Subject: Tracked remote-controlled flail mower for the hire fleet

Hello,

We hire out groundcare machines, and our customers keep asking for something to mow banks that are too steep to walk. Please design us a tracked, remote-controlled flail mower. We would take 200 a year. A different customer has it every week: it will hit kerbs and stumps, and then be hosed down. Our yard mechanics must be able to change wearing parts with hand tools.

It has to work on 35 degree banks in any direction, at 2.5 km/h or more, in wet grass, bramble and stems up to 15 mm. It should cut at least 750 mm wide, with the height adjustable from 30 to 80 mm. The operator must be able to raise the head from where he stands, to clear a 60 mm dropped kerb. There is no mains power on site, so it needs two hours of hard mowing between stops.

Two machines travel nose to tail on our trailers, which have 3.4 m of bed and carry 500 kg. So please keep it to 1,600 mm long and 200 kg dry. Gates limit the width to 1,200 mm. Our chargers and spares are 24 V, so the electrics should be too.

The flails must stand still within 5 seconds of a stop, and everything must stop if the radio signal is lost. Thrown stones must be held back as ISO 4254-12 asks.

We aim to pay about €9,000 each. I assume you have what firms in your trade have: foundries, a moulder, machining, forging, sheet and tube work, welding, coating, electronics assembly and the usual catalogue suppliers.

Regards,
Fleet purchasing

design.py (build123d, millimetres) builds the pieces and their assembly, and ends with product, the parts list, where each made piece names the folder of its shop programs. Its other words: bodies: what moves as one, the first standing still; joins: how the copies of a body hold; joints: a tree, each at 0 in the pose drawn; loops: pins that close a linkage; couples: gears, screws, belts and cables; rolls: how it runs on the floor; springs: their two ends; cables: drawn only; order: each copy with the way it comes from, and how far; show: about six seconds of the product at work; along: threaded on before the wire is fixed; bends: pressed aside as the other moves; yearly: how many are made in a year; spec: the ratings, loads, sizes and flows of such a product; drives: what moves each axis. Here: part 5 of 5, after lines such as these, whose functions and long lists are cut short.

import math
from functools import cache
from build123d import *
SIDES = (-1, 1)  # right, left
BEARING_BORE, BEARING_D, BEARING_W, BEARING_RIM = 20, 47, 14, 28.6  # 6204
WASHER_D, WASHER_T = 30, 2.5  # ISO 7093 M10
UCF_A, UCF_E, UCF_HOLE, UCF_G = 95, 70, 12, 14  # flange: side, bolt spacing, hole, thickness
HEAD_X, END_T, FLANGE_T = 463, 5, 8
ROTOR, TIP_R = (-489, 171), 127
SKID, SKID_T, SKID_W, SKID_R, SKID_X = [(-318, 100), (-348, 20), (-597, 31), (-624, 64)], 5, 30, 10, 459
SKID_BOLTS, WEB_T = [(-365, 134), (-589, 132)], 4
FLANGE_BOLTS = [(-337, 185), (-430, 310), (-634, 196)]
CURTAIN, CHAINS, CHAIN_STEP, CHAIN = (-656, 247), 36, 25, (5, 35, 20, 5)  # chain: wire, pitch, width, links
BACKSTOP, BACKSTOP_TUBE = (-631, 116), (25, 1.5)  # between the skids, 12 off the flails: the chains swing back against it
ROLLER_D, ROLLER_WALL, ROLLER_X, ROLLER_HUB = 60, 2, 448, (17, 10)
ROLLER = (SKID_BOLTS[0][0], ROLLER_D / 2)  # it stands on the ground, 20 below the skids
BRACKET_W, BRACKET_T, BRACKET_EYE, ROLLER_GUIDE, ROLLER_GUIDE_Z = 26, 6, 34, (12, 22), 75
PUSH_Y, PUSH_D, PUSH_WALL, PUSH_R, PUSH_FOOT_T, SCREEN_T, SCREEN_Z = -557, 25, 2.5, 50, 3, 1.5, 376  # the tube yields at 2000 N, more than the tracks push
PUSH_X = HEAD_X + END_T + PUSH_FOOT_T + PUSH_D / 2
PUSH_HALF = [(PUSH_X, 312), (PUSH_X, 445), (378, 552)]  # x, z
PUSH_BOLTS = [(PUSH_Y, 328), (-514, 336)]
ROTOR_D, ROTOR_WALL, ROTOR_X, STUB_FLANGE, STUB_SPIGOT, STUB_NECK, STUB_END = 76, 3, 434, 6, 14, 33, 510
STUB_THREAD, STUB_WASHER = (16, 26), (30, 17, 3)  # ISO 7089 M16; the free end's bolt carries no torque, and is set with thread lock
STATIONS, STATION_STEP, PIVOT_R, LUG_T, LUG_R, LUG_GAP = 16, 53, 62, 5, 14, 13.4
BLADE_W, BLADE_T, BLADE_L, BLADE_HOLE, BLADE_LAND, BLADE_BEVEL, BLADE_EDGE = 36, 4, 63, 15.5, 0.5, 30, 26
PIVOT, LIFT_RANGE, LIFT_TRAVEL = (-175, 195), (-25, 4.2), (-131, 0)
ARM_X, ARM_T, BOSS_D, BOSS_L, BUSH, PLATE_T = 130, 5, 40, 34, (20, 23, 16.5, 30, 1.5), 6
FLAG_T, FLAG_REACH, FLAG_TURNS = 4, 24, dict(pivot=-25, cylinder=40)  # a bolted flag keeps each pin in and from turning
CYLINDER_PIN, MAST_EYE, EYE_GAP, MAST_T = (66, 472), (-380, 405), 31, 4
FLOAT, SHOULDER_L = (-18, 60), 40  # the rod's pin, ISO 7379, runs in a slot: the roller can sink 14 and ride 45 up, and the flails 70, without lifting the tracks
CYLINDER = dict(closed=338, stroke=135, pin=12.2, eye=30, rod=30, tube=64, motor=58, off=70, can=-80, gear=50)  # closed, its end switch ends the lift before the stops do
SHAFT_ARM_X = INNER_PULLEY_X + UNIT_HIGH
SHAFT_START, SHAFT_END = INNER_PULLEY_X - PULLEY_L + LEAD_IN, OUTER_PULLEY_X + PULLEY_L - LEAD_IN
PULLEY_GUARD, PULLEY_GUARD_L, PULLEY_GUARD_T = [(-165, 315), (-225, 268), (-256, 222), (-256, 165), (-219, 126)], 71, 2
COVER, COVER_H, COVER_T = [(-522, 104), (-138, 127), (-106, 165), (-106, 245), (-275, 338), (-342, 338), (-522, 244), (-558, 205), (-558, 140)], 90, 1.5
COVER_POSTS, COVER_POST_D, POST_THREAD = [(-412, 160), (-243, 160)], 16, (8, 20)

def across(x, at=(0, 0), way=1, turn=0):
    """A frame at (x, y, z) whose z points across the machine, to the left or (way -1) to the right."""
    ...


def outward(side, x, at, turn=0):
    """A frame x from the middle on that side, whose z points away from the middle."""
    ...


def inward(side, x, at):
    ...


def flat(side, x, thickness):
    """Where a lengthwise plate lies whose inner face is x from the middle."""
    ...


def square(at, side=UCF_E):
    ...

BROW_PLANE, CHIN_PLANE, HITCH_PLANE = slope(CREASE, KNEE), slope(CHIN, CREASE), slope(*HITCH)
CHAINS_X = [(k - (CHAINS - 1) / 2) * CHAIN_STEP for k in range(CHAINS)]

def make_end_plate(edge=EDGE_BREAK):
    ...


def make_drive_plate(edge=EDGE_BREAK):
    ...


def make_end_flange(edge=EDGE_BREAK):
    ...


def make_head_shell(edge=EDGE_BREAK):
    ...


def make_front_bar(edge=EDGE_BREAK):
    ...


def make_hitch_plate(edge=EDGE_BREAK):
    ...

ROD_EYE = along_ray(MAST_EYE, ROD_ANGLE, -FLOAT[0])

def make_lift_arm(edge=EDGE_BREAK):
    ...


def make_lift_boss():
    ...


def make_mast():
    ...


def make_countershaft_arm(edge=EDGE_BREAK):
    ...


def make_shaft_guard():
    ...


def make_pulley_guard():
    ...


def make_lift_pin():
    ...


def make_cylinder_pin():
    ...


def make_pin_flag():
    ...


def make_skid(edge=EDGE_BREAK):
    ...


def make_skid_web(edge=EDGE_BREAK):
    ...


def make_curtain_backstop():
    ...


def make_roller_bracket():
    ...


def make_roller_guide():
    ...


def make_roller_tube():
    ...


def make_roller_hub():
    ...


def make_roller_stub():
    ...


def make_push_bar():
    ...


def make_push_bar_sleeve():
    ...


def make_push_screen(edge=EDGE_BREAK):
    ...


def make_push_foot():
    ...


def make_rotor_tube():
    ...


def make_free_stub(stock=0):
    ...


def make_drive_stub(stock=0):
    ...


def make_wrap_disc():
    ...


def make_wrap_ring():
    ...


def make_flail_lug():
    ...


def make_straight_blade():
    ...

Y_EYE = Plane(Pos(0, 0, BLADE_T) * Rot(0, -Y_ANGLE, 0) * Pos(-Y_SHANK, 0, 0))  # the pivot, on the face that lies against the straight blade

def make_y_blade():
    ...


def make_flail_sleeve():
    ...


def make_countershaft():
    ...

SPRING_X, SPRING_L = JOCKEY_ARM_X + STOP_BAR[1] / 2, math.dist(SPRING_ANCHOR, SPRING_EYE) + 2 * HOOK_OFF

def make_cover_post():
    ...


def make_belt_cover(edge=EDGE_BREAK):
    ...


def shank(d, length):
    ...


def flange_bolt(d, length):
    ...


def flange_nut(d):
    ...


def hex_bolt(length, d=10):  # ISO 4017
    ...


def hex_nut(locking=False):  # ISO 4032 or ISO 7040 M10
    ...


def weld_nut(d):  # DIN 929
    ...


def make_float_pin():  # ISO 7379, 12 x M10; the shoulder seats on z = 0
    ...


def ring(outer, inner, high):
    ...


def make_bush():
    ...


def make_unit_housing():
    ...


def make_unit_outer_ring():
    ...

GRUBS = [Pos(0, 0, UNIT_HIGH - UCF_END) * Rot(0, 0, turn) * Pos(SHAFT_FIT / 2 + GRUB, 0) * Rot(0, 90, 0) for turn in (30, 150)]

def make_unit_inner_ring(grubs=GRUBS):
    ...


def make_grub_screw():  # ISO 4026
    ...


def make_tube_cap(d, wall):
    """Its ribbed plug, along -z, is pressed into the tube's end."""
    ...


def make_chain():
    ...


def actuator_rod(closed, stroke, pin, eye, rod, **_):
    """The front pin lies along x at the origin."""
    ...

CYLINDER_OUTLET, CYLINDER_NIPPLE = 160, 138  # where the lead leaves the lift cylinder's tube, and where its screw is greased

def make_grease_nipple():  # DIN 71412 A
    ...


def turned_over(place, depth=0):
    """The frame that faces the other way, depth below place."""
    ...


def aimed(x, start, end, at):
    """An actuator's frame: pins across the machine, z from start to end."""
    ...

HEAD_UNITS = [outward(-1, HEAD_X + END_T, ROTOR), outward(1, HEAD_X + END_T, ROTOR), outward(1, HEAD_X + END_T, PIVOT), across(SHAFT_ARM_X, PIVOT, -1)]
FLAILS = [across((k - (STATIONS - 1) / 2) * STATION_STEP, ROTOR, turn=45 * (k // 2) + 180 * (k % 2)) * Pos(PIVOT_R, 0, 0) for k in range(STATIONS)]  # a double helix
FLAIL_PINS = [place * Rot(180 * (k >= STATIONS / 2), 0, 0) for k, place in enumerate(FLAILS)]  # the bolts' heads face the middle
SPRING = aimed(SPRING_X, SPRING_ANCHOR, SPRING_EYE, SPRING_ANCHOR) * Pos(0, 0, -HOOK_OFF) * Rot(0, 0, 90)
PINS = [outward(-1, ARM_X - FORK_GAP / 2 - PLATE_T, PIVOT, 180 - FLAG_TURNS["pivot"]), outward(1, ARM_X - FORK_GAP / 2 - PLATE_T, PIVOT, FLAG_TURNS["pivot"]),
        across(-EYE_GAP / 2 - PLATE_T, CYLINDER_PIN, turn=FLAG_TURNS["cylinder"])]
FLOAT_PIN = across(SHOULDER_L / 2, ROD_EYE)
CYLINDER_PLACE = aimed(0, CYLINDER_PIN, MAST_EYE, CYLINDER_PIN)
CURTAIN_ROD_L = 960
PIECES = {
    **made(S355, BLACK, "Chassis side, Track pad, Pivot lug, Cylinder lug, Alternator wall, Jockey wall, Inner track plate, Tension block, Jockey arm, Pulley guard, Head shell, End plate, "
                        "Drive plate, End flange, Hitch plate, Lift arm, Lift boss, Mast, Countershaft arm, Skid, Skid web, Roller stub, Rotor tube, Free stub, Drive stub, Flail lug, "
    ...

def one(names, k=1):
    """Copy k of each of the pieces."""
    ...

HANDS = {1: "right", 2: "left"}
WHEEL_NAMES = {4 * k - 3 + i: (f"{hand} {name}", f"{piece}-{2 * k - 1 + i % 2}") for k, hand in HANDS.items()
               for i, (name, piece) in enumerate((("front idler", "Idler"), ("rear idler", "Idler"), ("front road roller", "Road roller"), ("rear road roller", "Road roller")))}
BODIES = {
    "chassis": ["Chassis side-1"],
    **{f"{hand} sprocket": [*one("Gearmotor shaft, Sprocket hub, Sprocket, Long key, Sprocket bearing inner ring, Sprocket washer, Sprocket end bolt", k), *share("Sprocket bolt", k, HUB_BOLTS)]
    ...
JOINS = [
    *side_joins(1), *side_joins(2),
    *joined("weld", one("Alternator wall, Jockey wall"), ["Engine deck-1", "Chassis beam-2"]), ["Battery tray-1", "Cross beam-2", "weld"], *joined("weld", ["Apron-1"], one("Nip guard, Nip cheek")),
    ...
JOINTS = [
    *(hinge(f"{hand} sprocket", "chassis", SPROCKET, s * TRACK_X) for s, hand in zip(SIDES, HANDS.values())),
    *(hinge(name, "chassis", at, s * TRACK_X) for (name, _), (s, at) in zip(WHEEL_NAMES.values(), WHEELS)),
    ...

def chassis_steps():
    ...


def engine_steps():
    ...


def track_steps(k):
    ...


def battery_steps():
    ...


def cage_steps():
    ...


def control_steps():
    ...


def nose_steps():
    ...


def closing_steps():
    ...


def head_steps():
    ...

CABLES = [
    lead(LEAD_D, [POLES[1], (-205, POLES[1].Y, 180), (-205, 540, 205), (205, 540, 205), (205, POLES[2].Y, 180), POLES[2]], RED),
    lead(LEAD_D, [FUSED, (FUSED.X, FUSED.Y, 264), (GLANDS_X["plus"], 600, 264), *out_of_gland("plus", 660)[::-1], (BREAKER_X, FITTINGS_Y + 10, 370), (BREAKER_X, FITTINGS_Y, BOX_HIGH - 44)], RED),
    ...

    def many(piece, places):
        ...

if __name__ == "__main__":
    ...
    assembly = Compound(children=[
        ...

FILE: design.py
        CYLINDER_PLACE * Pos(0, CYLINDER["tube"] / 2 + 1, CYLINDER_NIPPLE) * Rot(-90, 0, 0) * make_grease_nipple(),  # Lift actuator nipple-1
        aimed(0, CYLINDER_PIN, MAST_EYE, ROD_EYE) * actuator_rod(**CYLINDER),  # Lift actuator rod-1
        *many(make_lift_pin(), PINS[:2]),  # Lift pin
        PINS[2] * make_cylinder_pin(),  # Cylinder pin-1
        turned_over(FLOAT_PIN) * make_float_pin(),  # Float pin-1
        FLOAT_PIN * ring(WASHER_D, 10.5, WASHER_T),  # Float washer-1
        FLOAT_PIN * Pos(0, 0, WASHER_T) * hex_nut(True),  # Float nut-1
        *many(make_pin_flag(), PINS),  # Pin flag
        *many(flange_bolt(6, 10), [turned_over(p * Pos(FLAG_REACH, 0), FLAG_T) for p in PINS]),  # Flag bolt
        *many(make_bush(), [across(s * ARM_X + end * BOSS_L / 2, PIVOT, end) for s in SIDES for end in SIDES]),  # Lift bush

        across(-HEAD_X) * make_head_shell(),  # Head shell-1
        across(-HEAD_X) * make_front_bar(),  # Front bar-1
        flat(-1, HEAD_X, END_T) * make_end_plate(),  # End plate-1
        across(HEAD_X - FLANGE_T) * make_end_flange(),  # End flange-1
        across(HEAD_X) * make_drive_plate(),  # Drive plate-1
        *many(flange_bolt(8, 16), [across(HEAD_X + END_T, at) for at in FLANGE_BOLTS]),  # Drive plate bolt
        HITCH_PLANE.location * make_hitch_plate(),  # Hitch plate-1
        *many(make_lift_arm(), [across(s * ARM_X - ARM_T / 2) for s in SIDES]),  # Lift arm
        *many(make_lift_boss(), [across(s * ARM_X, PIVOT) for s in SIDES]),  # Lift boss
        *many(make_mast(), [flat(s, EYE_GAP / 2, MAST_T) for s in SIDES]),  # Mast
        across(SHAFT_ARM_X) * make_countershaft_arm(),  # Countershaft arm-1
        across(SHAFT_ARM_X + END_T, PIVOT) * make_shaft_guard(),  # Shaft guard-1
        across(SHAFT_ARM_X - PULLEY_GUARD_L) * make_pulley_guard(),  # Pulley guard-1
        *many(make_wrap_ring(), [inward(s, HEAD_X, ROTOR) for s in SIDES]),  # Wrap ring
        *many(make_unit_housing(), HEAD_UNITS),  # Head bearing housing
        *many(make_unit_outer_ring(), HEAD_UNITS),  # Head bearing outer ring
        *many(make_unit_inner_ring(), HEAD_UNITS),  # Head bearing inner ring
        *many(make_grub_screw(), [p * grub for p in HEAD_UNITS for grub in GRUBS]),  # Grub screw
        *many(flange_bolt(10, 30), [p * Pos(*at, UCF_G) for p in HEAD_UNITS for at in square((0, 0))]),  # Head bearing bolt
        *many(weld_nut(10), [turned_over(p * Pos(*at), END_T) for p in HEAD_UNITS for at in square((0, 0))]),  # Head bearing nut
        across(SHAFT_START, PIVOT, turn=90) * make_countershaft(),  # Countershaft-1
        *many(make_cover_post(), [across(HEAD_X + END_T, at) for at in COVER_POSTS]),  # Cover post
        *many(flange_bolt(8, 20), [across(HEAD_X, at, -1) for at in COVER_POSTS]),  # Cover post bolt
        across(HEAD_X + END_T + COVER_H) * make_belt_cover(),  # Belt cover-1
        *many(flange_bolt(8, 16), [across(HEAD_X + END_T + COVER_H, at) for at in COVER_POSTS]),  # Cover bolt

        across(-ROTOR_X, ROTOR) * make_rotor_tube(),  # Rotor tube-1
        outward(-1, ROTOR_X, ROTOR) * make_free_stub(),  # Free stub-1
        outward(-1, STUB_END, ROTOR) * ring(*STUB_WASHER),  # Stub washer-1
        outward(-1, STUB_END + STUB_WASHER[2], ROTOR) * hex_bolt(25, 16),  # Stub bolt-1
        outward(1, ROTOR_X, ROTOR, 90) * make_drive_stub(),  # Drive stub-1
        *many(make_wrap_disc(), [outward(s, ROTOR_X + STUB_FLANGE, ROTOR) for s in SIDES]),  # Wrap disc
        *many(make_flail_lug(), [p * Pos(0, 0, z) for p in FLAILS for z in (-LUG_GAP / 2 - LUG_T, LUG_GAP / 2)]),  # Flail lug
        *many(make_flail_sleeve(), FLAILS),  # Flail sleeve
        *many(make_straight_blade(), [p * Pos(0, 0, -BLADE_T / 2) for p in FLAILS]),  # Straight blade
        *many(make_y_blade(), [p * Rot(flip, 0, 0) * Pos(0, 0, -BLADE_T / 2 - 0.2) * Y_EYE.location.inverse() for p in FLAILS for flip in (0, 180)]),  # Y blade
        *many(hex_bolt(40), [p * Pos(0, 0, LUG_GAP / 2 + LUG_T) for p in FLAIL_PINS]),  # Flail bolt
        *many(hex_nut(True), [turned_over(p, LUG_GAP / 2 + LUG_T) for p in FLAIL_PINS]),  # Flail nut

        *many(make_skid(), [flat(s, SKID_X, SKID_W) for s in SIDES]),  # Skid
        *many(make_skid_web(), [flat(s, HEAD_X - WEB_T, WEB_T) for s in SIDES]),  # Skid web
        across(-SKID_X, BACKSTOP) * make_curtain_backstop(),  # Curtain backstop-1
        *many(make_roller_guide(), [flat(s, SKID_X - BRACKET_T, BRACKET_T) * Pos(ROLLER[0] + way * (BRACKET_W + ROLLER_GUIDE[0] + 0.5) / 2, ROLLER_GUIDE_Z) for s in SIDES for way in SIDES]),  # Roller guide
        *many(make_roller_bracket(), [flat(s, SKID_X - BRACKET_T, BRACKET_T) for s in SIDES]),  # Roller bracket
        *many(make_roller_stub(), [outward(s, ROLLER_X, ROLLER) for s in SIDES]),  # Roller stub
        across(ROLLER_HUB[0] - ROLLER_X, ROLLER) * make_roller_tube(),  # Roller tube-1
        *many(make_roller_hub(), [outward(s, ROLLER_X, ROLLER) for s in SIDES]),  # Roller hub
        *many(ring(BEARING_D, BEARING_RIM + 0.1, BEARING_W), [inward(s, ROLLER_X, ROLLER) for s in SIDES]),  # Roller bearing outer ring
        *many(ring(BEARING_RIM, BEARING_BORE, BEARING_W), [inward(s, ROLLER_X, ROLLER) for s in SIDES]),  # Roller bearing inner ring
        *many(flange_bolt(10, 30), [outward(s, HEAD_X + END_T, SKID_BOLTS[0]) for s in SIDES]),  # Roller bolt
        *many(flange_nut(10), [inward(s, SKID_X - BRACKET_T, SKID_BOLTS[0]) for s in SIDES]),  # Roller nut
        *many(flange_bolt(10, 20), [outward(s, HEAD_X + END_T, SKID_BOLTS[1]) for s in SIDES]),  # Skid bolt
        *many(weld_nut(10), [inward(s, SKID_X, SKID_BOLTS[1]) for s in SIDES]),  # Skid nut
        across(CURTAIN_ROD_L / 2, CURTAIN) * shank(8, CURTAIN_ROD_L),  # Curtain rod-1
        *many(flange_nut(8), [outward(s, HEAD_X + END_T, CURTAIN) for s in SIDES]),  # Curtain nut
        *many(make_chain(), [Pos(x, CURTAIN[0], CURTAIN[1] + 4) * Rot(0, 0, 90) for x in CHAINS_X]),  # Curtain chain
        Plane.XZ.offset(-PUSH_Y).location * make_push_bar(),  # Push bar-1

        *many(make_tube_cap(PUSH_D, PUSH_WALL), [turned_over(Pos(s * PUSH_X, PUSH_Y, PUSH_HALF[0][1])) for s in SIDES]),  # Push bar cap
        *many(make_push_bar_sleeve(), [outward(s, PUSH_X - PUSH_D / 2, PUSH_BOLTS[0]) for s in SIDES]),  # Push bar sleeve
        Plane.XZ.offset(-PUSH_Y - SCREEN_T / 2).location * make_push_screen(),  # Push screen-1
        *many(make_push_foot(), [flat(s, HEAD_X + END_T, PUSH_FOOT_T) for s in SIDES]),  # Push foot
        *many(flange_bolt(8, 50), [outward(s, PUSH_X + PUSH_D / 2, PUSH_BOLTS[0]) for s in SIDES]),  # Push bar bolt
        *many(flange_bolt(8, 25), [outward(s, PUSH_X - PUSH_D / 2, PUSH_BOLTS[1]) for s in SIDES]),  # Push foot bolt
        *many(flange_nut(8), [inward(s, HEAD_X - FLANGE_T * (s > 0), at) for s in SIDES for at in PUSH_BOLTS]),  # Push bar nut
    ])

product = {
    "name": "Tracked remote-controlled flail mower",
    "yearly": 200,
    "pieces": PIECES,
    "bodies": BODIES,
    "joins": JOINS,
    "joints": JOINTS,
    "loops": [{"between": ["lift rod", "float"], "at": [0, *ROD_EYE], "axis": [1, 0, 0]}],
    "springs": [{"copy": "Jockey spring-1", "from": ["chassis", list(SPRING.position)], "to": ["jockey arm", list((SPRING * Pos(0, 0, SPRING_L)).position)]}],
    "couples": [
        *({"follows": name, "drive": f"{HANDS[(k + 3) // 4]} sprocket", "between": [wheel, f"Sprocket-{(k + 3) // 4}"], "belt": f"Rubber track-{(k + 3) // 4}"} for k, (name, wheel) in WHEEL_NAMES.items()),
        {"follows": "alternator", "drive": "crankshaft", "between": ["Alternator pulley-1", "Engine pulley-1"], "belt": "Alternator belt-1"},
        {"follows": "countershaft", "drive": "crankshaft", "between": ["Countershaft pulley-1", "Clutch rotor-1"], "belt": "Main belt-1"},
        {"follows": "rotor", "drive": "countershaft", "between": ["Rotor pulley-2", "Rotor pulley-1"], "belt": "Rotor belt-1"},
    ],
    "bends": [["Main belt-1", "Jockey wheel-1"]],
    "rolls": {"along": [0, -1, 0], "wheels": [[name, wheel] for name, wheel in WHEEL_NAMES.values() if wheel.startswith("Idler")], "driven_by": "right rear idler"},
    # Slopes: 40 degrees upward and across, or downward with the head on its roller; 25 degrees downward, at a walk, with the head lifted.
    # 40 degrees asks 79 N m of each sprocket, a little over the rating: it is for short climbs.
    # The travel motors have spring brakes; the actuator's "brake" is its self-locking screw
    "drives": [
        *({"joint": f"{hand} sprocket", "by": one("Travel gearmotor, Gearmotor shaft", k), "rated": 75, "peak": 150, "speed": 504, "brake": True} for k, hand in HANDS.items()),
        {"joint": "lift rod", "by": one("Lift actuator, Lift actuator rod"), "rated": 3000, "peak": 3000, "speed": 10, "brake": True},
        {"joint": "crankshaft", "by": one("Engine, Crankshaft"), "rated": 20, "peak": 22, "speed": 21600},
    ],
    # 24 V battery rail: two 12 V 20 Ah batteries in series, with a 125 A fuse on the plus terminal, and from it one 16 mm2 lead to the 100 A breaker and the contactor's live stud.
    #   The 28 V 55 A alternator charges by 16 mm2 to that fuse, ahead of the breaker, so that no stop parts it from the batteries while it turns.
    #   From the live stud: 16 mm2 to the starter, 70 A; and, through a 20 A fuse beside the stud, 2.5 mm2 to the control board.
    #   Earth leads of 16 mm2 run from the alternator's case to the engine's foot, and from there to battery minus.
    # 24 V drive rail, behind the contactor, 80 A (160 A for 10 s): both motor controllers on 10 mm2. Each feeds its travel motor by one cable
    #   with three phases of 6 mm2, five Hall cores and two for the brake, and takes speed and direction from the board by a three-core lead.
    # 24 V board rail, 11 A, behind a 15 A fuse. By the 9-core front loom and the junction box: the lift actuator (5 A) on two reversing relays, its potentiometer on an analogue input;
    #   headlamps (1 A), beacon and horn (1.5 A) on MOSFETs; camera direct. By the engine loom: starter relay, ignition earthing relay and low-oil sensor.
    #   By a two-core lead: the clutch (2.1 A), on a relay.
    # 5 V rail, 0.5 A, from the board's converter: processor, tilt sensor, potentiometer and the radio receiver, whose coaxial lead runs to the aerial.
    # Stop chain: the mushroom switch, the breaker's auxiliary contact and the hoop's lever switch lie in series with the coils of the contactor and of the starter, ignition,
    #   lift and clutch relays. Each drops the drive rail, so that the travel brakes close, drops the clutch, so that its brake stops the rotor, stops the lift and earths
    #   the ignition; the hoop switch's second contact earths it by a lead of its own. The board does all this too if the radio falls silent.
    # The cables are tied to the beams and tubes that they follow, and end in ring terminals or plugs; ties, terminals and plugs are left off
    "cables": CABLES,
    # Chassis, cage, pods, head and rotor are each welded whole, the rotor is balanced, and all are coated before anything is bolted or pressed to them;
    #   the order lists their pieces one by one, among the other steps
    "order": [*chassis_steps(), *engine_steps(), *track_steps(1), *track_steps(2), *battery_steps(), *cage_steps(), *control_steps(), *nose_steps(), *head_steps(), *closing_steps()],
    "show": [
        {"move": {"lift": 0, "float.slide": FLOAT[0]}, "seconds": 0.3},
        {"move": {"lift": LIFT_RANGE[0], "float.slide": FLOAT[0]}, "seconds": 1.4},
        {"move": {"lift": 0, "float.slide": FLOAT[0]}, "seconds": 1.4},
        {"move": {"lift": 0, "float.slide": 0, "crankshaft": 360}, "seconds": 0.3},
        {"move": {"crankshaft": 2880, "right sprocket": 360, "left sprocket": 360}, "seconds": 3, "steady": True},
    ],
    "spec": {"size": [None, 1600, None], "grams": 200000, "volts": 24},
}
